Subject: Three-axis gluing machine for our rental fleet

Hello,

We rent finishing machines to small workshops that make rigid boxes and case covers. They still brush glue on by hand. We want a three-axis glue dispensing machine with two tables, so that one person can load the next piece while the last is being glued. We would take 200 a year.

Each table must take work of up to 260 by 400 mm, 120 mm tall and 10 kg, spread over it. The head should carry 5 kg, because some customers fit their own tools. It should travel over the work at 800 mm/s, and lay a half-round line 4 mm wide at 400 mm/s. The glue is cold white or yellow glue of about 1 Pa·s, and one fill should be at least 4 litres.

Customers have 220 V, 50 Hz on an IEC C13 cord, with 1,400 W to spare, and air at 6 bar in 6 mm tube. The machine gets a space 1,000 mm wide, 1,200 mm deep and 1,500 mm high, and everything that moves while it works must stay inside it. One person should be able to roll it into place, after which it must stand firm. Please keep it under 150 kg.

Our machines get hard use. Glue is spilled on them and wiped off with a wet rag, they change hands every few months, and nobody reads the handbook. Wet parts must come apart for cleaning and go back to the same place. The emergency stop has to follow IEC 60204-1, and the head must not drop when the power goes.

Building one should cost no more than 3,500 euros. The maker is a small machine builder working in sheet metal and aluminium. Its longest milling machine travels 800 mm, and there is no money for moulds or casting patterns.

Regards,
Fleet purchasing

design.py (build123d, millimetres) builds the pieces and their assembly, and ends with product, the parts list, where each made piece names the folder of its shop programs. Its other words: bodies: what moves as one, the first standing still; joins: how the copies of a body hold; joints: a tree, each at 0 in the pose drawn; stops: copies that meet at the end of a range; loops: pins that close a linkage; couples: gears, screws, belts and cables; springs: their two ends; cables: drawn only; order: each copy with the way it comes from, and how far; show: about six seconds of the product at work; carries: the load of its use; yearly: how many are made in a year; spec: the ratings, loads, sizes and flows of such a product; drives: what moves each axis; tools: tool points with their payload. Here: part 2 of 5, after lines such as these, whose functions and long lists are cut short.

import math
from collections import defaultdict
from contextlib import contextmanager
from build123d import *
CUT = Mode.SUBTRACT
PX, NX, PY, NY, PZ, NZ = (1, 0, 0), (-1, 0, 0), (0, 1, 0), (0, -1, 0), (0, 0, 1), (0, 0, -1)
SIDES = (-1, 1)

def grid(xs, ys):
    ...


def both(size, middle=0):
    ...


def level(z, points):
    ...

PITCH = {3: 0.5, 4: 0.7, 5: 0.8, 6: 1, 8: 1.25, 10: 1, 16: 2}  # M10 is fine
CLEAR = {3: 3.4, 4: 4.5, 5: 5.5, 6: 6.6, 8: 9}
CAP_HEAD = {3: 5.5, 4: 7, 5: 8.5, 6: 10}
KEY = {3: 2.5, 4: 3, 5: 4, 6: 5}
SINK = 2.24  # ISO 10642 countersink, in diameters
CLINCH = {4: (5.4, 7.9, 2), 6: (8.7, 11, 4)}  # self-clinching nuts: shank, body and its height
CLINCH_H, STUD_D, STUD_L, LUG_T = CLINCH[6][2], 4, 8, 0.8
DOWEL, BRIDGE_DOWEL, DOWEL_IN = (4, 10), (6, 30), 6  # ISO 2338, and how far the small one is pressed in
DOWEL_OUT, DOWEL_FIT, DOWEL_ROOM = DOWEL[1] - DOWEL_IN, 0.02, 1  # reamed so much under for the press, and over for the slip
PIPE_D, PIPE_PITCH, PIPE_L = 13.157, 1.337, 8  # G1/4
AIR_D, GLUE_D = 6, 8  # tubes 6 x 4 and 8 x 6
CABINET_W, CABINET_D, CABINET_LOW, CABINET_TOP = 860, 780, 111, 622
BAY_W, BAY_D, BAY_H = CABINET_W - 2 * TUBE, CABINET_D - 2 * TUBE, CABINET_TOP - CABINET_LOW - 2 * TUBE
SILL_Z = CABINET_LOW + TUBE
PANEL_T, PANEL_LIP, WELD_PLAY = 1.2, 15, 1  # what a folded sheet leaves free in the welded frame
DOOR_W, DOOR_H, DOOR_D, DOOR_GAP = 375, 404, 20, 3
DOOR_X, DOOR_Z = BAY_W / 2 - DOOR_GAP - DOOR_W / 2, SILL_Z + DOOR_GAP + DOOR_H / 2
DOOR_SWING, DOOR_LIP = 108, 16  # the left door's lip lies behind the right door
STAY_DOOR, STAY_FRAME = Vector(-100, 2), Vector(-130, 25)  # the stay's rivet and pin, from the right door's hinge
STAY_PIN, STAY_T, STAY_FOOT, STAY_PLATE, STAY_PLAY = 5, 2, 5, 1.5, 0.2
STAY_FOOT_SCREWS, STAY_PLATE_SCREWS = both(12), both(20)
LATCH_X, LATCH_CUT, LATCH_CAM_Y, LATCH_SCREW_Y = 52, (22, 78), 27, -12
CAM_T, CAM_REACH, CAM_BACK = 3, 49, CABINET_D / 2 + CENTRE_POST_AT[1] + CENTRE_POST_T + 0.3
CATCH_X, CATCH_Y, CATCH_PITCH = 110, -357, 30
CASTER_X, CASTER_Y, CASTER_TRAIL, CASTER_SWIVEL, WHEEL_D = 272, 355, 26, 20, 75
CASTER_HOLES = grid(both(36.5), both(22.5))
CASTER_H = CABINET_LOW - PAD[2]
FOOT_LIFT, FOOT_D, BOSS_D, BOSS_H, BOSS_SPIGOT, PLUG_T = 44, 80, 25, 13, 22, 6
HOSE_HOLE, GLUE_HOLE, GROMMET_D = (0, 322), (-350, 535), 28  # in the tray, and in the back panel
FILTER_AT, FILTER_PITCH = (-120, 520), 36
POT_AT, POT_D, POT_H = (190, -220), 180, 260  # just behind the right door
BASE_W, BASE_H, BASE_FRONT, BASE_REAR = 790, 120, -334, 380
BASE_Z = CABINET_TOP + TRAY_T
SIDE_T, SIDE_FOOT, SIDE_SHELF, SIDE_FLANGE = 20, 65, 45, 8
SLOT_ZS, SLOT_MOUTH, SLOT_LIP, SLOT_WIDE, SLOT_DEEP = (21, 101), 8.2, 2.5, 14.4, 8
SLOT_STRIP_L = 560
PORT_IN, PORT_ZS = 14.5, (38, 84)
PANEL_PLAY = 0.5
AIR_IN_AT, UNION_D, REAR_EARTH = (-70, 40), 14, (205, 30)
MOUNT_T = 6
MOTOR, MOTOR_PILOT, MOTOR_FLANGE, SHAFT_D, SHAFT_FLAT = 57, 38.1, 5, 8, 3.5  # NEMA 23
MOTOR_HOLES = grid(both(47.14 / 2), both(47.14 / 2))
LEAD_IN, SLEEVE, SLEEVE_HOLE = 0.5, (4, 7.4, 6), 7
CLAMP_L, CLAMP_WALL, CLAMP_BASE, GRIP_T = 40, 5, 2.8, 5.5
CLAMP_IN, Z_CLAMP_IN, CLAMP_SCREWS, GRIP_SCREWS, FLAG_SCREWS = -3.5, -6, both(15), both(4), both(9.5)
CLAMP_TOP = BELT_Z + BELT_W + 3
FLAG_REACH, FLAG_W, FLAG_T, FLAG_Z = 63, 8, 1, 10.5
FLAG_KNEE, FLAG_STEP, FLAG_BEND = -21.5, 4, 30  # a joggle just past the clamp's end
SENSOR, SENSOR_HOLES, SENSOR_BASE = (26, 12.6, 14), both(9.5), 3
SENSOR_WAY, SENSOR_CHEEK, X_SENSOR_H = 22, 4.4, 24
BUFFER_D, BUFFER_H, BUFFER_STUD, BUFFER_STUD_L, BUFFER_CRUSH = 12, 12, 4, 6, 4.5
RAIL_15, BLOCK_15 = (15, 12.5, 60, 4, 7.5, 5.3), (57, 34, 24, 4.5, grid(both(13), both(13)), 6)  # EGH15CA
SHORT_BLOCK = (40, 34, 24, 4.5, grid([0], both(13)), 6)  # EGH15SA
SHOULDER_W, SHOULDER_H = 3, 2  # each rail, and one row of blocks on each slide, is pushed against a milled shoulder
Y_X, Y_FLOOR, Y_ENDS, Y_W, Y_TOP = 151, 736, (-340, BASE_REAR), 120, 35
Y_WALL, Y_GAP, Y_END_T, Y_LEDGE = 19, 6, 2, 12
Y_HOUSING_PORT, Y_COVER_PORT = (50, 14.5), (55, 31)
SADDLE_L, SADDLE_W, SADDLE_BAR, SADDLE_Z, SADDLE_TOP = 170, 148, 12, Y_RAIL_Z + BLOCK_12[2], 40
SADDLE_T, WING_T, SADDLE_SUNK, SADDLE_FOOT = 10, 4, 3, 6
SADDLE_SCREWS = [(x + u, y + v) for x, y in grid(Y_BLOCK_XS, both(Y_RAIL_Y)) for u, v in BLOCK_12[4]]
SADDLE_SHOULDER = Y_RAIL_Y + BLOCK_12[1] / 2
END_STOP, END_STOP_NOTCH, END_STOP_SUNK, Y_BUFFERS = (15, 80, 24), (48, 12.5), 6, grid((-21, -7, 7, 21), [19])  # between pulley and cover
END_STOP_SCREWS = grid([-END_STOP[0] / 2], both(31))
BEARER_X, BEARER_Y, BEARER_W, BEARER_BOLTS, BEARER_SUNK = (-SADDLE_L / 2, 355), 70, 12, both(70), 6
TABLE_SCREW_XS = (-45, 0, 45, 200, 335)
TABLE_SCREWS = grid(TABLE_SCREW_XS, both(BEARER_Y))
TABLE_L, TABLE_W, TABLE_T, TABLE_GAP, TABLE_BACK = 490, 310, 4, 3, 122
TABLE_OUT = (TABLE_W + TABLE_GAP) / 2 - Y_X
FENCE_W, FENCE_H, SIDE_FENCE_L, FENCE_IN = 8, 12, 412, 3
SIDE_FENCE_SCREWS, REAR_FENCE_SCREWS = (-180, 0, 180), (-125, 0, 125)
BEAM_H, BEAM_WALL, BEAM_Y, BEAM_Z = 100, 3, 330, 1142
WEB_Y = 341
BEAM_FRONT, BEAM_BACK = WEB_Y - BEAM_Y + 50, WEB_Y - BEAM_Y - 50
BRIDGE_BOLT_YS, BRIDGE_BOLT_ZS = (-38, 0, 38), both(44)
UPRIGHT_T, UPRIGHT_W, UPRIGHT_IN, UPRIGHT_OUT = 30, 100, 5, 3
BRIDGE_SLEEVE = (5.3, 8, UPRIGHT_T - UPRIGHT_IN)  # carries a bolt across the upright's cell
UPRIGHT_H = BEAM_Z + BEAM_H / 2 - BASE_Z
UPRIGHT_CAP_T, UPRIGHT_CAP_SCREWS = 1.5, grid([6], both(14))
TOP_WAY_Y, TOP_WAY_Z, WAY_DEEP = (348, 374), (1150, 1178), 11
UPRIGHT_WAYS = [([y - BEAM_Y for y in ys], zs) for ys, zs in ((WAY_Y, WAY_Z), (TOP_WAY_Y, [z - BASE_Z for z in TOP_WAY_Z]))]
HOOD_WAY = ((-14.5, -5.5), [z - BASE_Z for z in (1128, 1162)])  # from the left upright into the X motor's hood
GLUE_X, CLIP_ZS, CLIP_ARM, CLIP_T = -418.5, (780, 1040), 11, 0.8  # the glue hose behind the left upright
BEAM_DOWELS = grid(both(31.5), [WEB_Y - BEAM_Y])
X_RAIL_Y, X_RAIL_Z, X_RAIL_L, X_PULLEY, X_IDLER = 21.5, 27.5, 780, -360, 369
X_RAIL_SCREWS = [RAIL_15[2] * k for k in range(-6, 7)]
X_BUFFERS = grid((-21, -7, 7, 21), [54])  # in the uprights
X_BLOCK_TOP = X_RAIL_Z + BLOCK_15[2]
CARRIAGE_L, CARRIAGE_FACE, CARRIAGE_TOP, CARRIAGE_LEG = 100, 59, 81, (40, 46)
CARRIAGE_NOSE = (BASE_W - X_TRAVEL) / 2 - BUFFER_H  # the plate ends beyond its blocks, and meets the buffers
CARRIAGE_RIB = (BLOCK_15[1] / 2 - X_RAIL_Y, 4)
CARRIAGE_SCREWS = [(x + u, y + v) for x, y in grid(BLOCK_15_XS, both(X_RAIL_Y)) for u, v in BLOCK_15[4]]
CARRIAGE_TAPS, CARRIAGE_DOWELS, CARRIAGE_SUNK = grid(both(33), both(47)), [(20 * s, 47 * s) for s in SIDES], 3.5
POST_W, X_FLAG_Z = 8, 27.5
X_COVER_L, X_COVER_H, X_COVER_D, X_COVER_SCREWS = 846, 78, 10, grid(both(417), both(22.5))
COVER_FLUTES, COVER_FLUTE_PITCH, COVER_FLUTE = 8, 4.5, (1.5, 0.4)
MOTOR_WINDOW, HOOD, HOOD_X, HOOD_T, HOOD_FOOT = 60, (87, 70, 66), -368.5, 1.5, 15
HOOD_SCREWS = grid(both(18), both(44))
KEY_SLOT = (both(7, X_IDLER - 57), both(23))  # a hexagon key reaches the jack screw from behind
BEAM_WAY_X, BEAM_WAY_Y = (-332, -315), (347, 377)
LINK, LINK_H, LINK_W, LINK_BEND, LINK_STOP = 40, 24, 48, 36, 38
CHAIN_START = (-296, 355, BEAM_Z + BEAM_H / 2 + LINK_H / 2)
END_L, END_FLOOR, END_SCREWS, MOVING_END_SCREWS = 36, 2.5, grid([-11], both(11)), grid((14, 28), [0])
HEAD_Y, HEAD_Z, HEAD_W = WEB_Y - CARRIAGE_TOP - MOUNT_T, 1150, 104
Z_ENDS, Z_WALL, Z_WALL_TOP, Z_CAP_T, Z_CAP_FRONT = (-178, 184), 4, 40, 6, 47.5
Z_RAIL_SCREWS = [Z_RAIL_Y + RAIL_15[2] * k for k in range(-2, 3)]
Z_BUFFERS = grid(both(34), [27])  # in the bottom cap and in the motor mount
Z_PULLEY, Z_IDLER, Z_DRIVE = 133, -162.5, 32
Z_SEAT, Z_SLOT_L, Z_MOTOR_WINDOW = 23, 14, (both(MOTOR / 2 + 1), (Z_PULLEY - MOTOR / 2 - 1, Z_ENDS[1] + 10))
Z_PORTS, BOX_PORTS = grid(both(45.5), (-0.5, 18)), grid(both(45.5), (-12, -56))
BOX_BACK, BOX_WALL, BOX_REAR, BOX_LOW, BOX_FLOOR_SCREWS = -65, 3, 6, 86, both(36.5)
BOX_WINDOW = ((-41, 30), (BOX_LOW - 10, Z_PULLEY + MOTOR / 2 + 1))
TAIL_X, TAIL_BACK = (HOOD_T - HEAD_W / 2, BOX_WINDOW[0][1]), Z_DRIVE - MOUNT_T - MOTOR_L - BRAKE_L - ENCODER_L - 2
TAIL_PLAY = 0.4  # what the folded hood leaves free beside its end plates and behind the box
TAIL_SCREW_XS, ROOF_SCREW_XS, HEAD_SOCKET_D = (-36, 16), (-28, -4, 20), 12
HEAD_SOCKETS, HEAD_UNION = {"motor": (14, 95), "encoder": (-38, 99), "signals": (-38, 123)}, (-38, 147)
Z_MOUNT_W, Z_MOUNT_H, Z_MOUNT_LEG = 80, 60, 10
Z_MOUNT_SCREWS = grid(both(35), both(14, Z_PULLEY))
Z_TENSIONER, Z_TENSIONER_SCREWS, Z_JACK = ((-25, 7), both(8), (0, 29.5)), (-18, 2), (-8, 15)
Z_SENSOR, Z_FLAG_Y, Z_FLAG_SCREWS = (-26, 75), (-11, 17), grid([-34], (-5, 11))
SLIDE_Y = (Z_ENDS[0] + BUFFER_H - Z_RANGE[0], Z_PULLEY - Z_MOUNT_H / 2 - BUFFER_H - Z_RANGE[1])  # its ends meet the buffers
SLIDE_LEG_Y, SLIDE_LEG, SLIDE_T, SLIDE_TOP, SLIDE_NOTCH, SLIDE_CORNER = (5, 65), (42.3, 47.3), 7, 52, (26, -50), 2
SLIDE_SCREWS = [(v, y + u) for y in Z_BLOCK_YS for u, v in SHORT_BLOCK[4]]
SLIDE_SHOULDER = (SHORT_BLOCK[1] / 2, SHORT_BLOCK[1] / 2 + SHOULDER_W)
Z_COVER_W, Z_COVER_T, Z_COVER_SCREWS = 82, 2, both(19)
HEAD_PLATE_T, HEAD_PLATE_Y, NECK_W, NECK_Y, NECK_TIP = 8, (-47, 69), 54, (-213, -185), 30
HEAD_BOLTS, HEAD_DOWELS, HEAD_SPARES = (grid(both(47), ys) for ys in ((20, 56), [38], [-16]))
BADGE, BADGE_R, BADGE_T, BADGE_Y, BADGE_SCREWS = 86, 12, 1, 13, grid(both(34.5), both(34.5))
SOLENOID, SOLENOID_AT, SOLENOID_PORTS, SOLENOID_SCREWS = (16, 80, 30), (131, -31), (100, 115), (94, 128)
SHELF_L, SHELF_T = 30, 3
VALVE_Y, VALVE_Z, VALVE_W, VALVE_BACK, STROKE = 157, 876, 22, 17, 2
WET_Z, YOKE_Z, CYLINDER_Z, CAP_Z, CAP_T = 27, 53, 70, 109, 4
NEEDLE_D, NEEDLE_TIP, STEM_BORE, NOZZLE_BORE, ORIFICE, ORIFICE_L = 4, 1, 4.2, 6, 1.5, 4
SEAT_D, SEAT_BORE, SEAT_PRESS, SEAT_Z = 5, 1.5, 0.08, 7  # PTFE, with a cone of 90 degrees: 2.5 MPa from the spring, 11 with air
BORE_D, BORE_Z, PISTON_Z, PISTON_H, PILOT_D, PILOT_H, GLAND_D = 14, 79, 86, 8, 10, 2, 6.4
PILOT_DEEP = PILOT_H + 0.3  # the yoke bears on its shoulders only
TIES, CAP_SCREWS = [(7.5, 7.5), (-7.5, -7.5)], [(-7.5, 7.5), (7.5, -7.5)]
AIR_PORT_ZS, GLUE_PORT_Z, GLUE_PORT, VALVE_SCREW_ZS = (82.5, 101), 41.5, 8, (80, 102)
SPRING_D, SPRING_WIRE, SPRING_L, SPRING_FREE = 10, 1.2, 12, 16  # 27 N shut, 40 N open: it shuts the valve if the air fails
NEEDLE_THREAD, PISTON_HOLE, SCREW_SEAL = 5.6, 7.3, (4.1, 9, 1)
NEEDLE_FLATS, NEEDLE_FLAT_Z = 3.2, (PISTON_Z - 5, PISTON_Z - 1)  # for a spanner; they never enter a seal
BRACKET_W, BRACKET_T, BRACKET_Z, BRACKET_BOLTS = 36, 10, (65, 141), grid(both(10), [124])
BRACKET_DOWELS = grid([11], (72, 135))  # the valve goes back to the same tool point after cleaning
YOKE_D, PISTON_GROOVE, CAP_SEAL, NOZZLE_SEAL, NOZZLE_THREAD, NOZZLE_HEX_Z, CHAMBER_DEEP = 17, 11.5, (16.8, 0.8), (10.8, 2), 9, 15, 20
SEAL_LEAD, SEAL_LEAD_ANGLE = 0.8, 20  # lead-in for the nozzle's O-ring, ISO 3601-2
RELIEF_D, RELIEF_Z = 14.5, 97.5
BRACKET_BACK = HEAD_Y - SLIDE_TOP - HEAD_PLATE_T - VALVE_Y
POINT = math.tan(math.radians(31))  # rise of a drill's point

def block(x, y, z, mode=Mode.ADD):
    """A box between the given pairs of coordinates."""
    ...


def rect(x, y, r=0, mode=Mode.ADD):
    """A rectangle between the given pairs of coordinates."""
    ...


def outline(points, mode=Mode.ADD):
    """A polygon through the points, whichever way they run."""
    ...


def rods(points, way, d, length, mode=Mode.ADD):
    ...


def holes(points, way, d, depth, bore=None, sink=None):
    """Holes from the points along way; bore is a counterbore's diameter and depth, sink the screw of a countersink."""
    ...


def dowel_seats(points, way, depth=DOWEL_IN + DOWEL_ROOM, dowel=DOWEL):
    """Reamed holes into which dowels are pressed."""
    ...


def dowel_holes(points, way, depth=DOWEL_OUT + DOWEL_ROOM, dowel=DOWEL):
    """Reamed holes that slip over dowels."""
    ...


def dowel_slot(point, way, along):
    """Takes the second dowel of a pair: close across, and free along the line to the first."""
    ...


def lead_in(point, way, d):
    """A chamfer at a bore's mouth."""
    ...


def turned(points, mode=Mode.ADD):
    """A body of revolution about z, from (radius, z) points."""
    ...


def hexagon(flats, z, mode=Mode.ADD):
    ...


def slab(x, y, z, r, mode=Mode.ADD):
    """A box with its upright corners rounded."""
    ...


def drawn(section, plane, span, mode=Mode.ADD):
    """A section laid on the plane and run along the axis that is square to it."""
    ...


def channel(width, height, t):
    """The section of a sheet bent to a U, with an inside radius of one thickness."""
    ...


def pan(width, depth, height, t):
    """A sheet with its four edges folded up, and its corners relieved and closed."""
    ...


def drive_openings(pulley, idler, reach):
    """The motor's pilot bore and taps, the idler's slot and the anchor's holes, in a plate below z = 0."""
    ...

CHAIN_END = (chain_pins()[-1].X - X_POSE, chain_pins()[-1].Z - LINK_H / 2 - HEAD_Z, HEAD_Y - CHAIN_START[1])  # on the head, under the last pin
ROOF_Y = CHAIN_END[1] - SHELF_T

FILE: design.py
def make_y_end_plate():
    with BuildPart() as plate:
        with BuildSketch(Plane.YZ):
            rect(both(Y_W / 2), (-MOUNT_T, Y_TOP), 1.5)
            for (y, z), screw in ((Y_HOUSING_PORT, 4), (Y_COVER_PORT, 3)):
                with Locations(*grid(both(y), [z])):
                    Circle(CLEAR[screw] / 2, mode=CUT)
        extrude(amount=Y_END_T)
    return plate.part


def make_end_stop():
    """Bridges the belt from one rail seat to the other, and carries four buffers on its face x = 0."""
    (t, w, h), (gap, rise) = END_STOP, END_STOP_NOTCH
    with BuildPart() as stop:
        block((-t, 0), both(w / 2), (0, h))
        block((-t, 0), both(gap / 2), (0, rise), CUT)
        holes(level(h, END_STOP_SCREWS), NZ, CLEAR[6], h, bore=(11, END_STOP_SUNK))
        holes([(0, y, z) for y, z in Y_BUFFERS], NX, BUFFER_STUD, BUFFER_STUD_L + 3)
    return stop.part


def saddle_section(stock=0):
    """Thin wings pass through the slots, and end in a ledge for each bearer."""
    half = SADDLE_W / 2
    with BuildSketch(mode=Mode.PRIVATE) as section:
        rect((0, 50), (SADDLE_Z, SADDLE_Z + SADDLE_T))
        rect((0, BEARER_Y - BEARER_W / 2 + stock), (SADDLE_Z - stock, SADDLE_Z + WING_T))
        rect((half - SADDLE_BAR, half), (SADDLE_Z - SADDLE_FOOT, SADDLE_Z + stock))
        mirror(about=Plane.YZ)
        rect((SADDLE_SHOULDER - stock, SADDLE_SHOULDER + SHOULDER_W - 0.5), (SADDLE_Z - SHOULDER_H, SADDLE_Z))
    return section.sketch


def make_saddle():
    top = SADDLE_Z + SADDLE_T
    with BuildPart() as saddle:
        drawn(saddle_section(), Plane.YZ, both(SADDLE_L / 2))
        holes(level(top, SADDLE_SCREWS), NZ, CLEAR[3], SADDLE_T, bore=(6, SADDLE_SUNK))
        holes(level(top, grid(CLAMP_SCREWS, [0])), NZ, CLEAR[4], SADDLE_T, bore=(7.5, 4.5))
        holes(level(SADDLE_Z, grid(BEARER_BOLTS, both(BEARER_Y))), NZ, 4, SADDLE_FOOT)
    return saddle.part


def make_table_bearer():
    with BuildPart() as bearer:
        block(BEARER_X, both(BEARER_W / 2), (SADDLE_Z, SADDLE_TOP))
        holes(level(SADDLE_TOP, grid(BEARER_BOLTS, [0])), NZ, CLEAR[4], SADDLE_TOP - SADDLE_Z, bore=(7.5, BEARER_SUNK))
        holes(level(SADDLE_TOP, grid(TABLE_SCREW_XS, [0])), NZ, 4, 12)
    return bearer.part


SIDE_FENCE_AT = ((TABLE_L - SIDE_FENCE_L) / 2 - FENCE_W - FENCE_IN, (TABLE_W - FENCE_W) / 2 - FENCE_IN)
REAR_FENCE_X, REAR_FENCE_L = (TABLE_L - FENCE_W) / 2 - FENCE_IN, TABLE_W - 2 * FENCE_IN
FENCE_SCREWS = [*[(SIDE_FENCE_AT[0] + x, SIDE_FENCE_AT[1]) for x in SIDE_FENCE_SCREWS], *grid([REAR_FENCE_X], REAR_FENCE_SCREWS)]


def table(side):
    with BuildPart() as plate:
        slab(both(TABLE_L / 2), both(TABLE_W / 2), (0, TABLE_T), 3)
        holes([(x - TABLE_BACK, y + side * TABLE_OUT, TABLE_T) for x, y in TABLE_SCREWS], NZ, CLEAR[4], TABLE_T, sink=4)
        holes(level(0, FENCE_SCREWS), PZ, CLEAR[3], TABLE_T, sink=3)
    return plate.part


def make_left_table():
    return table(-1)


def make_right_table():
    return table(1)


def fence(length, screws):
    with BuildPart() as bar:
        block(both(length / 2), both(FENCE_W / 2), (0, FENCE_H))
        holes(level(0, grid(screws, [0])), PZ, 3, 8.5)
    return bar.part


def make_side_fence():
    return fence(SIDE_FENCE_L, SIDE_FENCE_SCREWS)


def make_rear_fence():
    return fence(REAR_FENCE_L, REAR_FENCE_SCREWS)


# ---------------------------------------------------------------- bridge


def upright_section():
    """x = 0 is the inner face of the right upright. Cables rise in its rear cell."""
    half = UPRIGHT_W / 2
    with BuildSketch(mode=Mode.PRIVATE) as section:
        rect((0, UPRIGHT_T), both(half), 1)
        for s in SIDES:
            rect((UPRIGHT_IN, UPRIGHT_T - UPRIGHT_OUT), (s * 5, s * (half - 4)), 1.5, CUT)
            rect((0, 1), (s * 43, s * 45), mode=CUT)
        with Locations(*UPRIGHT_CAP_SCREWS):
            Circle(4)
    return section.sketch


BRIDGE_BOLTS = grid(BRIDGE_BOLT_YS, [BEAM_Z - BASE_Z + z for z in BRIDGE_BOLT_ZS])


def upright_body(ways):
    feet = grid(BRIDGE_BOLT_YS[::2], SLOT_ZS)
    drawn(upright_section(), Plane.XY, (0, UPRIGHT_H))
    holes([(UPRIGHT_T, y, z) for y, z in BRIDGE_BOLTS if not y], NX, CLEAR[5], UPRIGHT_T)
    holes([(UPRIGHT_T, y, z) for y, z in BRIDGE_BOLTS if y], NX, CLEAR[5], UPRIGHT_T, bore=(BRIDGE_SLEEVE[1] + 0.1, BRIDGE_SLEEVE[2]))
    holes([(UPRIGHT_T, y, z) for y, z in feet], NX, CLEAR[6], UPRIGHT_T, bore=(11, UPRIGHT_T - UPRIGHT_IN))
    with BuildSketch(Plane.YZ, mode=Mode.PRIVATE) as windows:
        for y, z in ways:
            rect(y, z, 6.5)
    extrude(windows.sketch, WAY_DEEP, mode=CUT)
    dowel_holes([(0, 0, z) for z in PORT_ZS], PX, BRIDGE_DOWEL[1] - SIDE_T + DOWEL_ROOM, BRIDGE_DOWEL)
    dowel_holes([(0, WEB_Y - BEAM_Y - z, BEAM_Z - BASE_Z + y) for y, z in BEAM_DOWELS], PX)
    holes([(0, WEB_Y - BEAM_Y - z, BEAM_Z - BASE_Z + y) for y, z in X_BUFFERS], PX, BUFFER_STUD, BUFFER_STUD_L + 2)
    holes(level(UPRIGHT_H, UPRIGHT_CAP_SCREWS), NZ, 3, 9)
    holes([(X_COVER_SCREWS[-1][0] - BASE_W / 2, -UPRIGHT_W / 2, BEAM_Z - BASE_Z + z) for x, z in X_COVER_SCREWS if x > 0], PY, 4, 4)


def make_right_upright():
    with BuildPart() as upright:
        upright_body(UPRIGHT_WAYS)
    return upright.part


X_SENSOR = (-POST_W / 2 - FLAG_T / 2 + FLAG_STEP, X_FLAG_Z)
X_SENSOR_WAY = (18, 2)


def make_left_upright():
    with BuildPart() as upright:
        upright_body(UPRIGHT_WAYS[:1])
        holes([(0, WEB_Y - BEAM_Y - X_SENSOR[1] + y, BEAM_Z - BASE_Z + X_SENSOR[0]) for y in SENSOR_HOLES], PX, 3, UPRIGHT_IN + 3)
        holes([(0, WEB_Y - BEAM_Y - X_SENSOR_WAY[1], BEAM_Z - BASE_Z + X_SENSOR_WAY[0])], PX, SLEEVE_HOLE, WAY_DEEP)
        mirror(about=Plane.YZ, mode=Mode.REPLACE)
        with BuildSketch(Plane.XZ.offset(-UPRIGHT_W / 2)):
            rect(*HOOD_WAY, 4.2)
        extrude(amount=6, mode=CUT)
        holes([(GLUE_X + CLIP_ARM + BASE_W / 2, UPRIGHT_W / 2, z - BASE_Z) for z in CLIP_ZS], NY, 4, 4)
    return upright.part


def make_upright_cap():
    with BuildPart() as cap:
        slab((0, UPRIGHT_T), both(UPRIGHT_W / 2), (0, UPRIGHT_CAP_T), 1)
        holes(level(0, UPRIGHT_CAP_SCREWS), PZ, CLEAR[3], UPRIGHT_CAP_T)
    return cap.part


BEAM_PORTS = [(z, WEB_Y - BEAM_Y - y) for y in BRIDGE_BOLT_YS for z in BRIDGE_BOLT_ZS]


def beam_section(stock=0):
    """Open to the front: two rail ledges, the belt's channel behind them, and a cable cell behind the web."""
    half, inner, front, middle, rear = BEAM_H / 2, BEAM_H / 2 - BEAM_WALL, *[z for y, z in BEAM_PORTS if y > 0]
    shoulder = X_RAIL_Y + RAIL_15[0] / 2
    with BuildSketch(mode=Mode.PRIVATE) as section:
        rect((inner, half), (BEAM_BACK, BEAM_FRONT))
        rect((0, half), (BEAM_BACK, BEAM_BACK + BEAM_WALL))
        rect((0, half), (-MOUNT_T, 0))
        rect((X_RAIL_Y, half), (X_RAIL_Z - MOUNT_T, X_RAIL_Z))
        rect(both(RAIL_15[0] / 2, X_RAIL_Y), (X_RAIL_Z - MOUNT_T, X_RAIL_Z + stock))
        rect((shoulder - stock, shoulder + SHOULDER_W), (X_RAIL_Z, X_RAIL_Z + SHOULDER_H))
        rect((27, 30), (0, X_RAIL_Z))
        with Locations(BEAM_DOWELS[1]):
            Circle(4.4)
        for z in (both(5, front), both(5, middle), (BEAM_BACK, rear + 5)):
            rect((39, half), z)
        mirror(about=Plane.YZ)
    return section.sketch


def make_beam():
    top = BEAM_H / 2
    with BuildPart() as beam:
        drawn(beam_section(), Plane.YZ, both(BASE_W / 2))
        drive_openings(X_PULLEY, X_IDLER, MOUNT_T)
        slab(both(MOTOR_WINDOW / 2, X_PULLEY), both(MOTOR_WINDOW / 2), (BEAM_BACK, BEAM_BACK + BEAM_WALL), 4.5, CUT)
        slab(*KEY_SLOT, (BEAM_BACK, BEAM_BACK + BEAM_WALL), 4.5, CUT)
        holes(level(X_RAIL_Z, grid(X_RAIL_SCREWS, both(X_RAIL_Y))), NZ, 4, MOUNT_T)
        holes([(HOOD_X + x, y, BEAM_BACK) for x, y in HOOD_SCREWS], PZ, 4, 7.5)
        with BuildSketch(Plane.XZ.offset(-top)):
            rect(BEAM_WAY_X, [WEB_Y - y for y in BEAM_WAY_Y], 4.5)
        extrude(amount=WAY_DEEP, mode=CUT)
        holes([(CHAIN_START[0] + x, top, WEB_Y - CHAIN_START[1] + y) for x, y in END_SCREWS], NY, 4, 11)
        for s in SIDES:
            holes([(s * BASE_W / 2, y, z) for y, z in BEAM_PORTS], (-s, 0, 0), 5, 14)
            dowel_seats([(s * BASE_W / 2, y, z) for y, z in BEAM_DOWELS], (-s, 0, 0))
    return beam.part


def x_cover_section():
    half, d = X_COVER_H / 2, X_COVER_D
    with BuildSketch(mode=Mode.PRIVATE) as section:
        outline([(0, d), (half - 7, d), (half, d - 7), (half, 0), (half - 2, 0), (half - 2, d - 7.8), (half - 7.8, d - 2), (0, d - 2)])
        mirror(about=Plane.YZ)
        with Locations((0, d - COVER_FLUTE[1] / 2)):
            with GridLocations(COVER_FLUTE_PITCH, 1, COVER_FLUTES, 1):
                Rectangle(*COVER_FLUTE, mode=CUT)
    return section.sketch


def make_x_cover():
    with BuildPart() as cover:
        drawn(x_cover_section(), Plane.YZ, both(X_COVER_L / 2))
        holes(level(X_COVER_D, X_COVER_SCREWS), NZ, CLEAR[4], 2)
    return cover.part


def make_x_carriage():
    """Two legs reach round the cover, above and below it; the blocks' screws are sunk clear of its lips."""
    leg, low = CARRIAGE_LEG, X_BLOCK_TOP
    with BuildPart() as carriage:
        with BuildSketch(Plane.YZ):
            rect((0, leg[0] - 1.5), (low, CARRIAGE_FACE))
            rect((0, leg[1]), (low + 3, CARRIAGE_FACE))
            rect(leg, (CARRIAGE_FACE, CARRIAGE_TOP))
            rect((leg[0], leg[1] + 8), (BEAM_FRONT + 2, CARRIAGE_TOP))
            mirror(about=Plane.YZ)
            rect(CARRIAGE_RIB, (low - SHOULDER_H, low))
        extrude(amount=CARRIAGE_NOSE, both=True)
        for s in SIDES:
            block((s * CARRIAGE_L / 2, s * CARRIAGE_NOSE), both(BEAM_H), (CARRIAGE_FACE, CARRIAGE_TOP), CUT)
        holes(level(CARRIAGE_FACE, CARRIAGE_SCREWS), NZ, CLEAR[4], CARRIAGE_FACE - low, bore=(7.5, CARRIAGE_SUNK))
        holes(level(CARRIAGE_FACE, grid(CLAMP_SCREWS, [0])), NZ, CLEAR[4], CARRIAGE_FACE - low + SHOULDER_H)
        holes(level(CARRIAGE_TOP, CARRIAGE_TAPS), NZ, 5, 13)
        dowel_seats(level(CARRIAGE_TOP, CARRIAGE_DOWELS), NZ)
    return carriage.part


def make_clamp_post():
    """Reaches from the X carriage, between the blocks, to the belt clamp."""
    top = X_BLOCK_TOP - SHOULDER_H
    with BuildPart() as post:
        block(both(CLAMP_L / 2), both(POST_W / 2), (CLAMP_TOP, top))
        holes(level(top, grid(CLAMP_SCREWS, [0])), NZ, CLEAR[4], top - CLAMP_TOP)
        holes([(x, -POST_W / 2, X_FLAG_Z) for x in FLAG_SCREWS], PY, 3, POST_W)
    return post.part


def make_motor_hood():
    (w, h, d), t = HOOD, HOOD_T
    with BuildPart() as hood:
        pan(w, h, d - 2 * t, t)
        with BuildSketch(Plane.YZ):
            rect((h / 2 - t, h), (d - 6 * t, d), 2 * t)
            rect((h / 2, h + t), (d - 7 * t, d - t), t, CUT)
            rect((0, h / 2 + HOOD_FOOT), (d - 2 * t, d), mode=Mode.INTERSECT)
            mirror(about=Plane.YZ)
        extrude(amount=w / 2 - 2.5 * t, both=True)
        holes(level(d, HOOD_SCREWS), NZ, CLEAR[4], t)
    return hood.part


# ---------------------------------------------------------------- head


def flutes(zs):
    """Shallow grooves that run up the head's sides."""
    for z in zs:
        rect((HEAD_W / 2 - 0.6, HEAD_W / 2), both(1.5, z), mode=CUT)


def z_housing_section(stock=0):
    half = HEAD_W / 2
    with BuildSketch(mode=Mode.PRIVATE) as section:
        rect((0, half), (-MOUNT_T, 0))
        rect((0, Z_SEAT), (-MOUNT_T, stock))
        rect((half - Z_WALL, half), (0, Z_WALL_TOP))
        for x, z in Z_PORTS[2:]:
            rect((x - 4.5, half), both(5, z))
        flutes((8, 28))
        mirror(about=Plane.YZ)
        rect((RAIL_15[0] / 2 - stock, RAIL_15[0] / 2 + SHOULDER_W), (0, SHOULDER_H))
    return section.sketch


HEAD_SCREWS, HOUSING_DOWELS = ([(x, y + BEAM_Z - HEAD_Z) for x, y in spots] for spots in (CARRIAGE_TAPS, CARRIAGE_DOWELS))


def make_z_housing():
    with BuildPart() as housing:
        drawn(z_housing_section(), Plane.XZ, Z_ENDS)
        slab(*Z_MOTOR_WINDOW, (-MOUNT_T, SHOULDER_H), 4.5, CUT)
        holes(level(0, grid([0], Z_RAIL_SCREWS)), NZ, 4, MOUNT_T)
        dowel_holes(level(0, HOUSING_DOWELS), NZ, MOUNT_T)
        holes(level(0, HEAD_SCREWS), NZ, CLEAR[5], MOUNT_T)
        holes(level(0, Z_MOUNT_SCREWS), NZ, CLEAR[4], MOUNT_T)
        holes(level(0, grid(BOX_FLOOR_SCREWS, [BOX_LOW - Z_CAP_T / 2])), NZ, CLEAR[3], MOUNT_T)
        holes(level(0, grid([Z_SENSOR[0]], both(SENSOR_HOLES[1], Z_SENSOR[1]))), NZ, 3, MOUNT_T)
        holes([(Z_SENSOR[0], Z_SENSOR[1] + SENSOR_WAY, 0)], NZ, SLEEVE_HOLE, MOUNT_T)
        with BuildSketch():
            with Locations(*grid(Z_TENSIONER_SCREWS, [Z_IDLER])):
                SlotOverall(Z_SLOT_L, CLEAR[5], rotation=90)
        extrude(amount=-MOUNT_T, mode=CUT)
        for y, way in zip(Z_ENDS, (PY, NY)):
            holes([(x, y, z) for x, z in Z_PORTS], way, 4, 11)
    return housing.part


def z_cap(back, ports, y):
    """A plate across the housing's end; its screws are sunk from the face y."""
    with BuildSketch(mode=Mode.PRIVATE) as shape:
        rect(both(HEAD_W / 2), (back, Z_WALL_TOP))
        rect(both(Z_COVER_W / 2), (back, Z_CAP_FRONT))
    drawn(shape.sketch, Plane.XZ, sorted((0, y)))
    holes([(x, y, z) for x, z in ports], (0, -y, 0), CLEAR[4], Z_CAP_T, sink=4)
    holes([(x, y / 2, Z_CAP_FRONT) for x in Z_COVER_SCREWS], NZ, 3, 9)


def make_z_top_cap():
    with BuildPart() as cap:
        z_cap(BOX_BACK, Z_PORTS + BOX_PORTS, Z_CAP_T)
    return cap.part


def make_z_bottom_cap():
    with BuildPart() as cap:
        z_cap(-MOUNT_T, [*Z_PORTS, Z_JACK], -Z_CAP_T)
        holes([(x, 0, z) for x, z in Z_BUFFERS], NY, BUFFER_STUD, Z_CAP_T)
    return cap.part


def make_z_cover():
    low, top = Z_ENDS[0] - Z_CAP_T, Z_ENDS[1] + Z_CAP_T
    with BuildPart() as cover:
        block(both(Z_COVER_W / 2), (low, top), (0, Z_COVER_T))
        holes(level(0, grid(Z_COVER_SCREWS, (low + Z_CAP_T / 2, top - Z_CAP_T / 2))), PZ, 3.2, Z_COVER_T)
    return cover.part


def motor_box_section():
    half = HEAD_W / 2
    with BuildSketch(mode=Mode.PRIVATE) as section:
        rect((0, half), (BOX_BACK, BOX_BACK + BOX_REAR))
        rect((half - BOX_WALL, half), (BOX_BACK, -MOUNT_T))
        for x, z in BOX_PORTS[2:]:
            rect((x - 4.5, half), (BOX_BACK, z + 4.5) if z < -30 else (z - 4, -MOUNT_T))
        flutes((-19, -43, -54))
        mirror(about=Plane.YZ)
    return section.sketch


ROOF_SCREWS = grid(ROOF_SCREW_XS, [ROOF_Y - Z_CAP_T / 2])
TAIL_SCREWS = grid(TAIL_SCREW_XS, (BOX_LOW - Z_CAP_T / 2, ROOF_Y - Z_CAP_T / 2))
SHELF_SCREWS = [(CHAIN_END[0] - x, CHAIN_END[2] + y) for x, y in MOVING_END_SCREWS]


def make_motor_box():
    with BuildPart() as box:
        drawn(motor_box_section(), Plane.XZ, (BOX_LOW, Z_ENDS[1]))
        slab(*BOX_WINDOW, (BOX_BACK, BOX_BACK + BOX_REAR), 4.5, CUT)
        holes([(-HEAD_W / 2, y, SOLENOID_AT[1] + 4) for y in SOLENOID_PORTS], PX, 12, BOX_WALL)
        holes([(-HEAD_W / 2, y, SOLENOID_AT[1] - 6) for y in SOLENOID_SCREWS], PX, CLEAR[3], BOX_WALL)
        holes(level(BOX_BACK, ROOF_SCREWS), PZ, CLEAR[3], BOX_REAR)
        for y, way in ((BOX_LOW, PY), (Z_ENDS[1], NY)):
            holes([(x, y, z) for x, z in BOX_PORTS], way, 4, 11)
    return box.part


def tail_plate():
    """Closes one end of the Z hood, which is screwed to its rear edge."""
    with BuildSketch(mode=Mode.PRIVATE) as shape:
        rect((TAIL_X[0] + TAIL_PLAY, TAIL_X[1] - TAIL_PLAY), (TAIL_BACK, BOX_BACK))
        fillet(shape.vertices().group_by(Axis.Y)[0], 2)
    drawn(shape.sketch, Plane.XZ, (-Z_CAP_T, 0))
    holes([(x, -Z_CAP_T / 2, TAIL_BACK) for x in TAIL_SCREW_XS], PZ, 3, 9)


def make_motor_box_floor():
    with BuildPart() as floor:
        block(both(HEAD_W / 2), (-Z_CAP_T, 0), (BOX_BACK, -MOUNT_T))
        tail_plate()
        holes([(x, -Z_CAP_T, z) for x, z in BOX_PORTS], PY, CLEAR[4], Z_CAP_T, sink=4)
        holes([(x, -Z_CAP_T / 2, -MOUNT_T) for x in BOX_FLOOR_SCREWS], NZ, 3, 8)
    return floor.part


def make_z_hood_roof():
    with BuildPart() as roof:
        tail_plate()
        holes([(x, -Z_CAP_T / 2, BOX_BACK) for x in ROOF_SCREW_XS], NZ, 3, 9)
        holes([(x, 0, z) for x, z in SHELF_SCREWS], NY, 4, Z_CAP_T)
    return roof.part


def make_z_hood():
    back = TAIL_BACK - HOOD_T
    with BuildPart() as hood:
        drawn(Pos(sum(TAIL_X) / 2, back) * channel(TAIL_X[1] - TAIL_X[0] + 2 * HOOD_T, BOX_BACK - TAIL_PLAY - back, HOOD_T), Plane.XZ, (BOX_LOW - Z_CAP_T, ROOF_Y))
        holes(level(back, TAIL_SCREWS), PZ, 3.2, HOOD_T)
        holes(level(back, HEAD_SOCKETS.values()), PZ, HEAD_SOCKET_D + PANEL_PLAY, HOOD_T)
        holes([(*HEAD_UNION, back)], PZ, UNION_D + PANEL_PLAY, HOOD_T)
    return hood.part

def make_z_motor_mount():
    half, under = Z_MOUNT_W / 2, Z_DRIVE - MOUNT_T
    with BuildPart() as mount:
        block(both(half), both(Z_MOUNT_H / 2), (0, Z_DRIVE))
        block(both(half - Z_MOUNT_LEG), both(Z_MOUNT_H), (0, under), CUT)
        holes([(0, 0, under)], PZ, MOTOR_PILOT + 0.1, MOUNT_T)
        lead_in((0, 0, under), PZ, MOTOR_PILOT + 0.1)
        holes(level(under, MOTOR_HOLES), PZ, 4, MOUNT_T)
        holes([(x, y - Z_PULLEY, 0) for x, y in Z_MOUNT_SCREWS], PZ, 4, 11)
        holes([(x, -Z_MOUNT_H / 2, z) for x, z in Z_BUFFERS], PY, BUFFER_STUD, BUFFER_STUD_L + 3)
    return mount.part


def make_z_tensioner():
    x, y, z = Z_TENSIONER
    with BuildPart() as piece:
        block(x, y, z)
        holes([(0, 0, z[1])], NZ, 5, 13.5)
        holes(level(0, grid(Z_TENSIONER_SCREWS, [0])), PZ, 5, 11)
        holes([(Z_JACK[0], y[0], Z_JACK[1])], PY, 4, y[1] - y[0])
    return piece.part


def make_z_carriage():
    """Its legs come out through the slots beside the cover; two feet reach past the tensioner to the lower buffers."""
    low, face = SHORT_BLOCK[2], SHORT_BLOCK[2] + SLIDE_T
    with BuildPart() as carriage:
        block(both(SLIDE_LEG[1]), (SLIDE_Y[0], SLIDE_LEG_Y[1]), (low, face))
        slab(both(SLIDE_LEG[0]), (SLIDE_Y[1], SLIDE_LEG_Y[1] + 10), (low, face), SLIDE_CORNER, CUT)
        block(SLIDE_SHOULDER, SLIDE_Y, (low - SHOULDER_H, low))
        slab(both(SLIDE_NOTCH[0]), (SLIDE_Y[0] - 10, SLIDE_NOTCH[1]), (low - SHOULDER_H, face), 8.5, CUT)
        for s in SIDES:
            block([s * x for x in SLIDE_LEG], SLIDE_LEG_Y, (low, SLIDE_TOP))
            block((s * SLIDE_LEG[0], s * HEAD_W / 2), SLIDE_LEG_Y, (Z_WALL_TOP + 1, SLIDE_TOP))
        holes(level(face, SLIDE_SCREWS), NZ, CLEAR[4], SLIDE_T, bore=(7.5, 4.2))
        holes(level(face, grid([0], CLAMP_SCREWS)), NZ, 4, SLIDE_T)
        holes(level(face, Z_FLAG_SCREWS), NZ, 3, SLIDE_T)
        holes(level(SLIDE_TOP, HEAD_BOLTS), NZ, 4, 8.5)
        dowel_seats(level(SLIDE_TOP, HEAD_DOWELS), NZ)
    return carriage.part


def angle_section(legs, t):
    """A sheet bent once: the outer corner at the origin, its legs along +x and -y."""
    with BuildSketch(mode=Mode.PRIVATE) as section:
        rect((0, 2 * legs[0]), (-2 * legs[1], 0), 2 * t)
        rect((t, 3 * legs[0]), (-3 * legs[1], -t), t, CUT)
        rect((0, legs[0]), (-legs[1], 0), mode=Mode.INTERSECT)
    return section.sketch


def make_z_flag():
    blade = Z_SENSOR[0] + FLAG_T / 2
    with BuildPart() as flag:
        drawn(Pos(blade, 0) * mirror(angle_section((14, 18), FLAG_T), Plane.YZ, mode=Mode.PRIVATE), Plane.XZ, Z_FLAG_Y)
        holes(level(0, Z_FLAG_SCREWS), NZ, CLEAR[3], FLAG_T)
    return flag.part


BRACKET_SCREWS, PLATE_DOWELS = ([(x, VALVE_Z + z - HEAD_Z) for x, z in spots] for spots in (BRACKET_BOLTS, BRACKET_DOWELS))


def make_head_plate():
    (low, top), (tip, waist), half, neck = HEAD_PLATE_Y, NECK_Y, HEAD_W / 2, NECK_W / 2
    with BuildPart() as plate:
        with BuildSketch() as shape:
            outline([(0, top), (half, top), (half, low), (neck, low), (neck, waist), (NECK_TIP / 2, tip), (0, tip)])
            mirror(about=Plane.YZ)
            fillet([v for v in shape.vertices() if abs(v.X) > 1], 4)
        extrude(amount=HEAD_PLATE_T)
        holes(level(0, HEAD_BOLTS), PZ, CLEAR[4], HEAD_PLATE_T)
        holes(level(0, HEAD_SPARES), PZ, 4, HEAD_PLATE_T)
        holes([(x, y + BADGE_Y, 0) for x, y in BADGE_SCREWS], PZ, 3, HEAD_PLATE_T)
        holes(level(0, BRACKET_SCREWS), PZ, 5, HEAD_PLATE_T)
        dowel_holes(level(0, HEAD_DOWELS[:1]), PZ)
        dowel_slot((*HEAD_DOWELS[1], 0), PZ, PX)
        dowel_seats(level(0, PLATE_DOWELS), PZ, HEAD_PLATE_T)
    return plate.part


def make_badge_plate():
    with BuildPart() as plate:
        slab(both(BADGE / 2), both(BADGE / 2), (0, BADGE_T), BADGE_R)
        holes(level(0, BADGE_SCREWS), PZ, CLEAR[3], BADGE_T)
    return plate.part


def make_chain_shelf():
    """Lifts the chain's moving end, so that the last link can dip over the Z hood."""
    with BuildPart() as shelf:
        slab((END_L - SHELF_L, END_L), both(LINK_W / 2), (0, SHELF_T), 2)
        holes(level(0, MOVING_END_SCREWS), PZ, CLEAR[4], SHELF_T)
    return shelf.part


# ---------------------------------------------------------------- valve


def make_valve_bracket():
    face = BRACKET_BACK - BRACKET_T
    lower, upper = ((x, BRACKET_BACK, z) for x, z in BRACKET_DOWELS)
    with BuildPart() as bracket:
        block(both(BRACKET_W / 2), (face, BRACKET_BACK), BRACKET_Z)
        block(both(VALVE_W / 2), (VALVE_BACK, face), (CYLINDER_Z, CAP_Z))
        holes([(x, BRACKET_BACK, z) for x, z in BRACKET_BOLTS], NY, CLEAR[5], BRACKET_T)
        dowel_holes([lower], NY)
        dowel_slot(upper, NY, PZ)
        holes([(0, BRACKET_BACK, z) for z in VALVE_SCREW_ZS], NY, CLEAR[4], BRACKET_BACK - VALVE_BACK, bore=(7.5, 9.5))
    return bracket.part


def valve_block(back, z):
    slab(both(VALVE_W / 2), (-VALVE_W / 2, back), z, 2.5)


def stem_gland(z, way):
    """A pilot for the yoke, and behind it the seat of the needle's O-ring."""
    holes([(0, 0, z)], way, GLAND_D, PILOT_H + 2, bore=(PILOT_D, PILOT_DEEP))
    lead_in((0, 0, z), way, PILOT_D)


def make_valve_cylinder():
    with BuildPart() as cylinder:
        valve_block(VALVE_BACK, (CYLINDER_Z, CAP_Z))
        holes([(0, 0, CAP_Z)], NZ, BORE_D, CAP_Z - BORE_Z, bore=CAP_SEAL)
        r = RELIEF_D / 2  # the piston's seal goes in clear of the upper port
        turned([(0, CAP_Z), (r, CAP_Z), (r, RELIEF_Z), (0, RELIEF_Z - r * POINT)], CUT)
        holes([(0, 0, CYLINDER_Z)], PZ, STEM_BORE, BORE_Z - CYLINDER_Z)
        stem_gland(CYLINDER_Z, PZ)
        holes(level(CYLINDER_Z, TIES), PZ, 3, 9)
        holes(level(CAP_Z, CAP_SCREWS), NZ, 3, 8)
        holes([(VALVE_W / 2, 0, z) for z in AIR_PORT_ZS], NX, 5, VALVE_W / 2)
        holes([(0, VALVE_BACK, z) for z in VALVE_SCREW_ZS], NY, 4, 8)
    return cylinder.part


SPRING_Z = PISTON_Z + PISTON_H


def make_valve_cap():
    with BuildPart() as cap:
        valve_block(VALVE_BACK, (CAP_Z, CAP_Z + CAP_T))
        rods([(0, 0, CAP_Z)], NZ, RELIEF_D - 0.1, CAP_Z - SPRING_Z - SPRING_L)
        holes([(0, 0, CAP_Z + CAP_T)], NZ, 4, 10)
        holes(level(CAP_Z, CAP_SCREWS), PZ, CLEAR[3], CAP_T)
    return cap.part


def make_valve_piston():
    """The needle's thread is blind, so that no air passes it; the stroke screw meets the solid top."""
    r, groove, mid = BORE_D / 2 - 0.05, PISTON_GROOVE / 2, PISTON_Z + PISTON_H / 2
    with BuildPart() as piston:
        turned([(0, PISTON_Z), (r, PISTON_Z), (r, mid - 1), (groove, mid - 1), (groove, mid + 1), (r, mid + 1), (r, SPRING_Z), (3.5, SPRING_Z), (3.5, SPRING_Z + 2), (0, SPRING_Z + 2)])
        holes([(0, 0, PISTON_Z)], PZ, 3, PISTON_HOLE)
    return piston.part


def make_valve_spring():
    with BuildPart() as spring:
        rods([(0, 0, 0)], PZ, SPRING_D, SPRING_L)
        holes([(0, 0, 0)], PZ, SPRING_D - 2 * SPRING_WIRE, SPRING_L)
    return spring.part


def make_valve_yoke():
    """Parts air from glue; what a worn seal lets by shows at its weep hole."""
    r, p = YOKE_D / 2, PILOT_D / 2 - 0.03
    low, top = YOKE_Z - PILOT_H, CYLINDER_Z + PILOT_H
    with BuildPart() as yoke:
        turned([(0, low), (p - 0.3, low), (p, low + 0.3), (p, YOKE_Z), (r, YOKE_Z), (r, CYLINDER_Z), (p, CYLINDER_Z), (p, top - 0.3), (p - 0.3, top), (0, top)])
        holes([(0, 0, low)], PZ, STEM_BORE, top - low)
        holes([(0, -r, (low + top) / 2)], PY, 7, 2 * r)
    return yoke.part


def make_wet_body():
    with BuildPart() as body:
        valve_block(VALVE_W / 2, (WET_Z, YOKE_Z))
        holes([(0, 0, WET_Z)], PZ, 10 - PITCH[10], CHAMBER_DEEP)
        holes([(0, 0, WET_Z)], PZ, 10, NOZZLE_THREAD, bore=NOZZLE_SEAL)
        r = NOZZLE_SEAL[0] / 2
        turned([(0, WET_Z), (r + SEAL_LEAD * math.tan(math.radians(SEAL_LEAD_ANGLE)), WET_Z), (r, WET_Z + SEAL_LEAD), (0, WET_Z + SEAL_LEAD)], CUT)
        holes([(0, 0, YOKE_Z)], NZ, STEM_BORE, YOKE_Z - WET_Z)
        stem_gland(YOKE_Z, NZ)
        holes(level(WET_Z, TIES), PZ, CLEAR[3], YOKE_Z - WET_Z)
        holes([(VALVE_W / 2, 0, GLUE_PORT_Z)], NX, GLUE_PORT, VALVE_W / 2)
    return body.part


def seat_z(r):
    """The height of the seat's cone at a radius."""
    return SEAT_Z - NEEDLE_D / 2 + r


def make_nozzle():
    """Its short orifice lies right under the seat. Nozzle and seat are changed as one."""
    top, b, s, o = WET_Z + 7, NOZZLE_BORE / 2, SEAT_D / 2, ORIFICE / 2
    with BuildPart() as nozzle:
        hexagon(12, (NOZZLE_HEX_Z, WET_Z))
        turned([(0, 0), (2, 0), (5, 4), (5, NOZZLE_HEX_Z), (4.2, NOZZLE_HEX_Z), (4.2, WET_Z + 2), (5, WET_Z + 2), (5, top - 0.7), (4.3, top), (0, top)])
        turned([(0, 0), (o, 0), (o, ORIFICE_L), (s, ORIFICE_L), (s, SEAT_Z), (b, SEAT_Z + (b - s) * POINT), (b, top), (0, top)], CUT)
    return nozzle.part


def make_valve_seat():
    r, bore = (SEAT_D + SEAT_PRESS) / 2, SEAT_BORE / 2
    with BuildPart() as seat:
        turned([(bore, ORIFICE_L), (r, ORIFICE_L), (r, SEAT_Z), (NEEDLE_D / 2, SEAT_Z), (bore, seat_z(bore))])
    return seat.part


def make_needle():
    r, tip, top = NEEDLE_D / 2, NEEDLE_TIP / 2, PISTON_Z + NEEDLE_THREAD
    with BuildPart() as needle:
        turned([(0, seat_z(tip)), (tip, seat_z(tip)), (r, SEAT_Z), (r, PISTON_Z), (1.15, PISTON_Z), (1.15, PISTON_Z + 1.1), (1.5, PISTON_Z + 1.1), (1.5, top - 0.4), (1.1, top), (0, top)])
        for s in SIDES:
            block((s * NEEDLE_FLATS / 2, s * NEEDLE_D), both(NEEDLE_D), NEEDLE_FLAT_Z, CUT)
    return needle.part


# ---------------------------------------------------------------- standard parts


def shank(d, length, top=0):
    return [(d / 2, top), (d / 2, 0.12 * d - length), (0.38 * d, -length), (0, -length)]


def make_cap_screw(d, length):
    r = CAP_HEAD[d] / 2
    with BuildPart() as screw:
        turned([(0, d), (0.9 * r, d), (r, 0.9 * d), (r, 0), *shank(d, length)])
        hexagon(KEY[d], (0.45 * d, d), CUT)
    return screw.part


def make_button_screw(d, length):
    r, h = 0.95 * d, 0.55 * d
    with BuildPart() as screw:
        with BuildSketch(Plane.XZ):
            with BuildLine():
                Polyline((r, 0.15 * h), (r, 0), *shank(d, length), (0, h), (0.4 * r, h))
                ThreePointArc((0.4 * r, h), (0.75 * r, 0.66 * h), (r, 0.15 * h))
            make_face()
        revolve(axis=Axis.Z)
        hexagon(0.62 * d, (0.3 * h, h), CUT)
    return screw.part


def make_sunk_screw(d, length):
    with BuildPart() as screw:
        turned([(0, 0), (SINK * d / 2, 0), *shank(d, length, (1 - SINK) * d / 2)])
        hexagon(0.62 * d, (-0.44 * d, 0), CUT)
    return screw.part


def make_set_screw(d, length):
    with BuildPart() as screw:
        turned([(0, 0), *shank(d, length)])
        hexagon(d / 2, (-d / 2, 0), CUT)
    return screw.part


def make_hex_bolt(d, length):
    with BuildPart() as bolt:
        hexagon(13, (0, 5.3))
        turned([(0, 0), *shank(d, length)])
    return bolt.part


def make_tapping_screw():
    with BuildPart() as screw:
        turned([(0, 2.9), (2.25, 2.9), (3.3, 1.7), (3.3, 0), (1.75, 0), (1.75, -6.7), (0.35, -9.5), (0, -9.5)])
    return screw.part


def make_nut(d, flats, height):
    with BuildPart() as nut:
        hexagon(flats, (0, height))
        holes([(0, 0, 0)], PZ, d, height)
    return nut.part


def make_ring(inner, outer, height):
    """Washers, standoffs, bearing rings and round nuts."""
    with BuildPart() as ring:
        rods([(0, 0, 0)], PZ, outer, height)
        holes([(0, 0, 0)], PZ, inner, height)
    return ring.part


def make_clinch_nut(d):
    neck, body, height = CLINCH[d]
    with BuildPart() as nut:
        turned([(d / 2, -0.9), (neck / 2, -0.9), (neck / 2, 0), (body / 2, 0), (body / 2, height), (d / 2, height)])
    return nut.part


def make_dowel(d, length):
    r, c = d / 2, d / 10
    with BuildPart() as dowel:
        turned([(0, 0), (r - c, 0), (r, c), (r, length - c), (r - c, length), (0, length)])
    return dowel.part


def make_jack_post(length):
    """Holds a D-sub socket, and takes the plug's 4-40 screw."""
    with BuildPart() as post:
        hexagon(4.75, (0, 5))
        turned([(0, 0), *shank(3, length)])
        holes([(0, 0, 5)], NZ, 2.8, 4)
    return post.part


def make_hose_clip():
    """Its screw is at the origin, and the hose runs along y."""
    r = GLUE_D / 2 + CLIP_T
    with BuildPart() as clip:
        block((-CLIP_ARM, 5), both(5), (0, 2 * CLIP_T))
        rods([(-CLIP_ARM, -5, r + 0.2)], PY, 2 * r, 10)
        holes([(-CLIP_ARM, -5, r + 0.2)], PY, GLUE_D, 10)
        holes([(0, 0, 0)], PZ, CLEAR[4], 2 * CLIP_T)
    return clip.part


def make_earth_stud():
    r = STUD_D / 2
    with BuildPart() as stud:
        turned([(0, 0), (r, 0), (r, STUD_L - 0.5), (r - 0.5, STUD_L), (0, STUD_L)])
    return stud.part


def make_earth_lug():
    with BuildPart() as lug:
        rods([(0, 0, 0)], PZ, 9, LUG_T)
        block((0, 12), both(2), (0, LUG_T))
        rods([(8, 0, 2.3)], PX, 4.4, 8)
        holes([(0, 0, 0)], PZ, 4.3, LUG_T)
        holes([(16, 0, 2.3)], NX, 2.6, 4)
    return lug.part


def make_o_ring(bore, cord):
    with BuildPart() as ring:
        Torus((bore + cord) / 2, cord / 2)
    return ring.part


def make_slot_nut():
    with BuildPart() as nut:
        block(both(9), both(7), (-4.5, 0))
        holes([(0, 0, 0)], NZ, 6, 4.5)
    return nut.part


def make_slot_strip():
    m = SLOT_MOUTH / 2 - 0.05
    with BuildPart() as strip:
        with BuildSketch(Plane.XZ):
            outline([(-0.8, 0), (-0.8, m), (-SLOT_LIP, m), (-SLOT_LIP, m + 0.4), (-4.5, m - 0.3), (-4.5, m - 0.8), (-1.6, m - 0.8), (-1.6, 0)])
            mirror(about=Plane.XZ)
        extrude(amount=SLOT_STRIP_L / 2, both=True)
    return strip.part


def make_grommet(wall):
    r = GROMMET_D / 2
    with BuildPart() as grommet:
        turned([(r - 3, 2), (r + 2, 2), (r + 2, 0), (r, 0), (r, -wall), (r + 0.8, -wall), (r - 0.5, -wall - 2), (r - 3, -wall - 2)])
    return grommet.part


# ---------------------------------------------------------------- bought units: cabinet

AXLE_AT = (-CASTER_TRAIL, 0, WHEEL_D / 2 - CASTER_H)


def make_caster_plate():
    with BuildPart() as plate:
        slab(both(47.5), both(32.5), (-3, 0), 7)
        turned([(0, -3), (27, -3), (31, -6), (31, -9), (27, -11), (0, -11)])
        holes(level(0, CASTER_HOLES), NZ, CLEAR[8], 3)
    return plate.part


def make_caster_fork():
    """The swivelling fork, with its axle and brake pedal."""
    x, _, z = AXLE_AT
    with BuildPart() as fork:
        turned([(0, -11), (31, -11), (31, -16), (26, -19), (0, -19)])
        with BuildSketch(Plane.XZ) as leg:
            outline([(25, -15), (22, -27), (x + 9, z - 11), (x - 12, z - 11), (x - 22, -40), (x - 22, -19.5), (-25, -19.5), (-25, -15)])
            fillet(leg.vertices().group_by(Axis.Y)[0], 10)
            outline([(x - 10, -19.5), (-66, -19.5), (-83, -26), (-88, -21), (-97, -32), (-90, -36), (-78, -33), (-70, -43), (-63, -39), (x - 10, -42)])
        extrude(amount=17.5, both=True)
        with BuildSketch(Plane.XZ):
            outline([(30, -22), (-64, -22), (-83, -29), (-88, -25), (-94, -32), (-94, -90), (30, -90)])
        extrude(amount=15, both=True, mode=CUT)
        rods([(x, -20, z)], PY, 8, 40)
        for s in SIDES:
            rods([(x, s * 17.5, z)], (0, s, 0), 14, 4)
    return fork.part


def make_caster_hub():
    with BuildPart() as hub:
        turned([(4.05, -14.8), (9, -14.8), (9, -10), (22, -10), (24, -13), (27, -13), (27, 13), (24, 13), (22, 10), (9, 10), (9, 14.8), (4.05, 14.8)])
    return hub.part


def make_caster_tyre():
    with BuildPart() as tyre:
        rods([(0, 0, -13)], PZ, WHEEL_D, 26)
        fillet(tyre.edges().filter_by(GeomType.CIRCLE), 6)
        holes([(0, 0, -13)], PZ, 54, 26)
    return tyre.part


def make_foot_pad():
    r = FOOT_D / 2
    with BuildPart() as pad:
        turned([(0, 0), (r - 2, 0), (r, 2), (r, 15), (r - 3, 19), (26, 31), (24, 35), (21, 35), (21, 31), (0, 31)])
    return pad.part


def make_foot_stud():
    with BuildPart() as stud:
        turned([(0, 31), (21, 31), (21, 33), (8, 35), (8, 130), (0, 130)])
        hexagon(22, (33, 46))
    return stud.part


def make_latch_body():
    w, h = LATCH_CUT
    with BuildPart() as body:
        slab(both(14), both(43), (0, 3.5), 2)
        chamfer(body.edges().group_by(Axis.Z)[-1], 1)
        slab(both(w / 2 - 0.1), both(h / 2 - 0.1), (-17, 0), 1.5)
        block(both(9.5), (-27, LATCH_CAM_Y), (1.5, 4), CUT)
        holes([(0, LATCH_CAM_Y, -17)], PZ, 8.1, 12)
        holes([(0, LATCH_SCREW_Y, -17)], PZ, 4, 9)
    return body.part


def make_latch_button():
    with BuildPart() as button:
        slab(both(8.8), (-26.8, -12.2), (1.5, 5), 1.5)
    return button.part


def make_latch_lever():
    with BuildPart() as lever:
        slab(both(8.8), (-11.5, LATCH_CAM_Y - 1.2), (1.5, 3.5), 1)
    return lever.part


def make_latch_bracket():
    w, h = LATCH_CUT
    with BuildPart() as bracket:
        block(both(w / 2 + 2), (-30, 5), (-18.5, -PANEL_T))
        block(both(w / 2), both(h), (-17, 0), CUT)
        holes([(0, LATCH_SCREW_Y, -17)], NZ, CLEAR[4], 1.5)
    return bracket.part


def make_latch_cam():
    """Turns behind the centre post."""
    with BuildPart() as cam:
        rods([(0, 0, -5)], NZ, 8, CAM_BACK)
        slab((-CAM_REACH, 10), both(9), (-CAM_BACK - CAM_T, -CAM_BACK), 6)
    return cam.part


def stay_reach(swing):
    """From the stay's rivet to its pin, with the door open so far."""
    return (STAY_FRAME - STAY_DOOR.rotate(Axis.Z, swing)).length


def stay_rivet(top):
    """Its neck runs in the arm, which lies below z = 0."""
    rods([(0, 0, top)], NZ, 9, top - STAY_PLAY)
    rods([(0, 0, STAY_PLAY)], NZ, STAY_PIN, STAY_T + 2 * STAY_PLAY)
    rods([(0, 0, -STAY_T - STAY_PLAY)], NZ, 9, 1.5)


STAY_Z = DOOR_Z + DOOR_H / 2 - PANEL_T - STAY_FOOT - STAY_PLAY
STAY_RISE = SILL_Z + BAY_H - STAY_Z


def make_stay_arm():
    """The end of its slot stops the door before the leaf comes to the post."""
    width, ends = STAY_PIN + STAY_PLAY, (stay_reach(0) - 3, stay_reach(DOOR_SWING) - STAY_PLAY / 2)
    with BuildPart() as arm:
        with BuildSketch():
            rect((-7, ends[1] + 9), both(7), 6)
            Circle(width / 2, mode=CUT)
            with Locations((sum(ends) / 2, 0)):
                SlotCenterToCenter(ends[1] - ends[0], width, mode=CUT)
        extrude(amount=-STAY_T)
    return arm.part


def make_stay_foot():
    with BuildPart() as foot:
        slab(both(17), both(6), (STAY_PLAY, STAY_PLAY + STAY_FOOT), 2)
        stay_rivet(STAY_FOOT)
        holes(level(STAY_PLAY, grid(STAY_FOOT_SCREWS, [0])), PZ, 3, STAY_FOOT)
    return foot.part


def make_stay_pin():
    with BuildPart() as pin:
        slab(both(26), both(7), (STAY_RISE - STAY_PLATE, STAY_RISE), 3)
        stay_rivet(STAY_RISE)
        holes(level(STAY_RISE, grid(STAY_PLATE_SCREWS, [0])), NZ, 3.8, STAY_PLATE)
    return pin.part


def make_catch():
    reach = -CABINET_D / 2 + PANEL_T - CATCH_Y
    with BuildPart() as catch:
        block(both(22), both(8), (0, 3))
        block(both(9), both(8), (0, 20))
        block(both(9), (reach, 0), (8, 20))
        holes(level(0, grid(both(CATCH_PITCH / 2), [0])), PZ, 3.8, 3)
    return catch.part


FILTER_PORTS = [(x, 22, -28) for x in both(38)]


def make_air_filter():
    """Upright, on a bracket that lies on y = 0."""
    with BuildPart() as unit:
        block(both(26), (0, 2), (-45, 8))
        slab(both(20), (2, 42), (-45, -14), 5)
        rods([(0, 22, -45)], NZ, 32, 66)
        rods([(0, 22, -111)], NZ, 8, 12)
        rods(FILTER_PORTS[:1], PX, 18, 2 * FILTER_PORTS[1][0])
        holes(FILTER_PORTS[:1], PX, PIPE_D, PIPE_L + 2)
        holes([(x, 0, 0) for x in both(FILTER_PITCH / 2)], PY, CLEAR[4], 2)
    return unit.part


POT_PORTS, POT_PORT_Z, COCK_L, COCK_IN = both(35), POT_H + 25, 42, 12
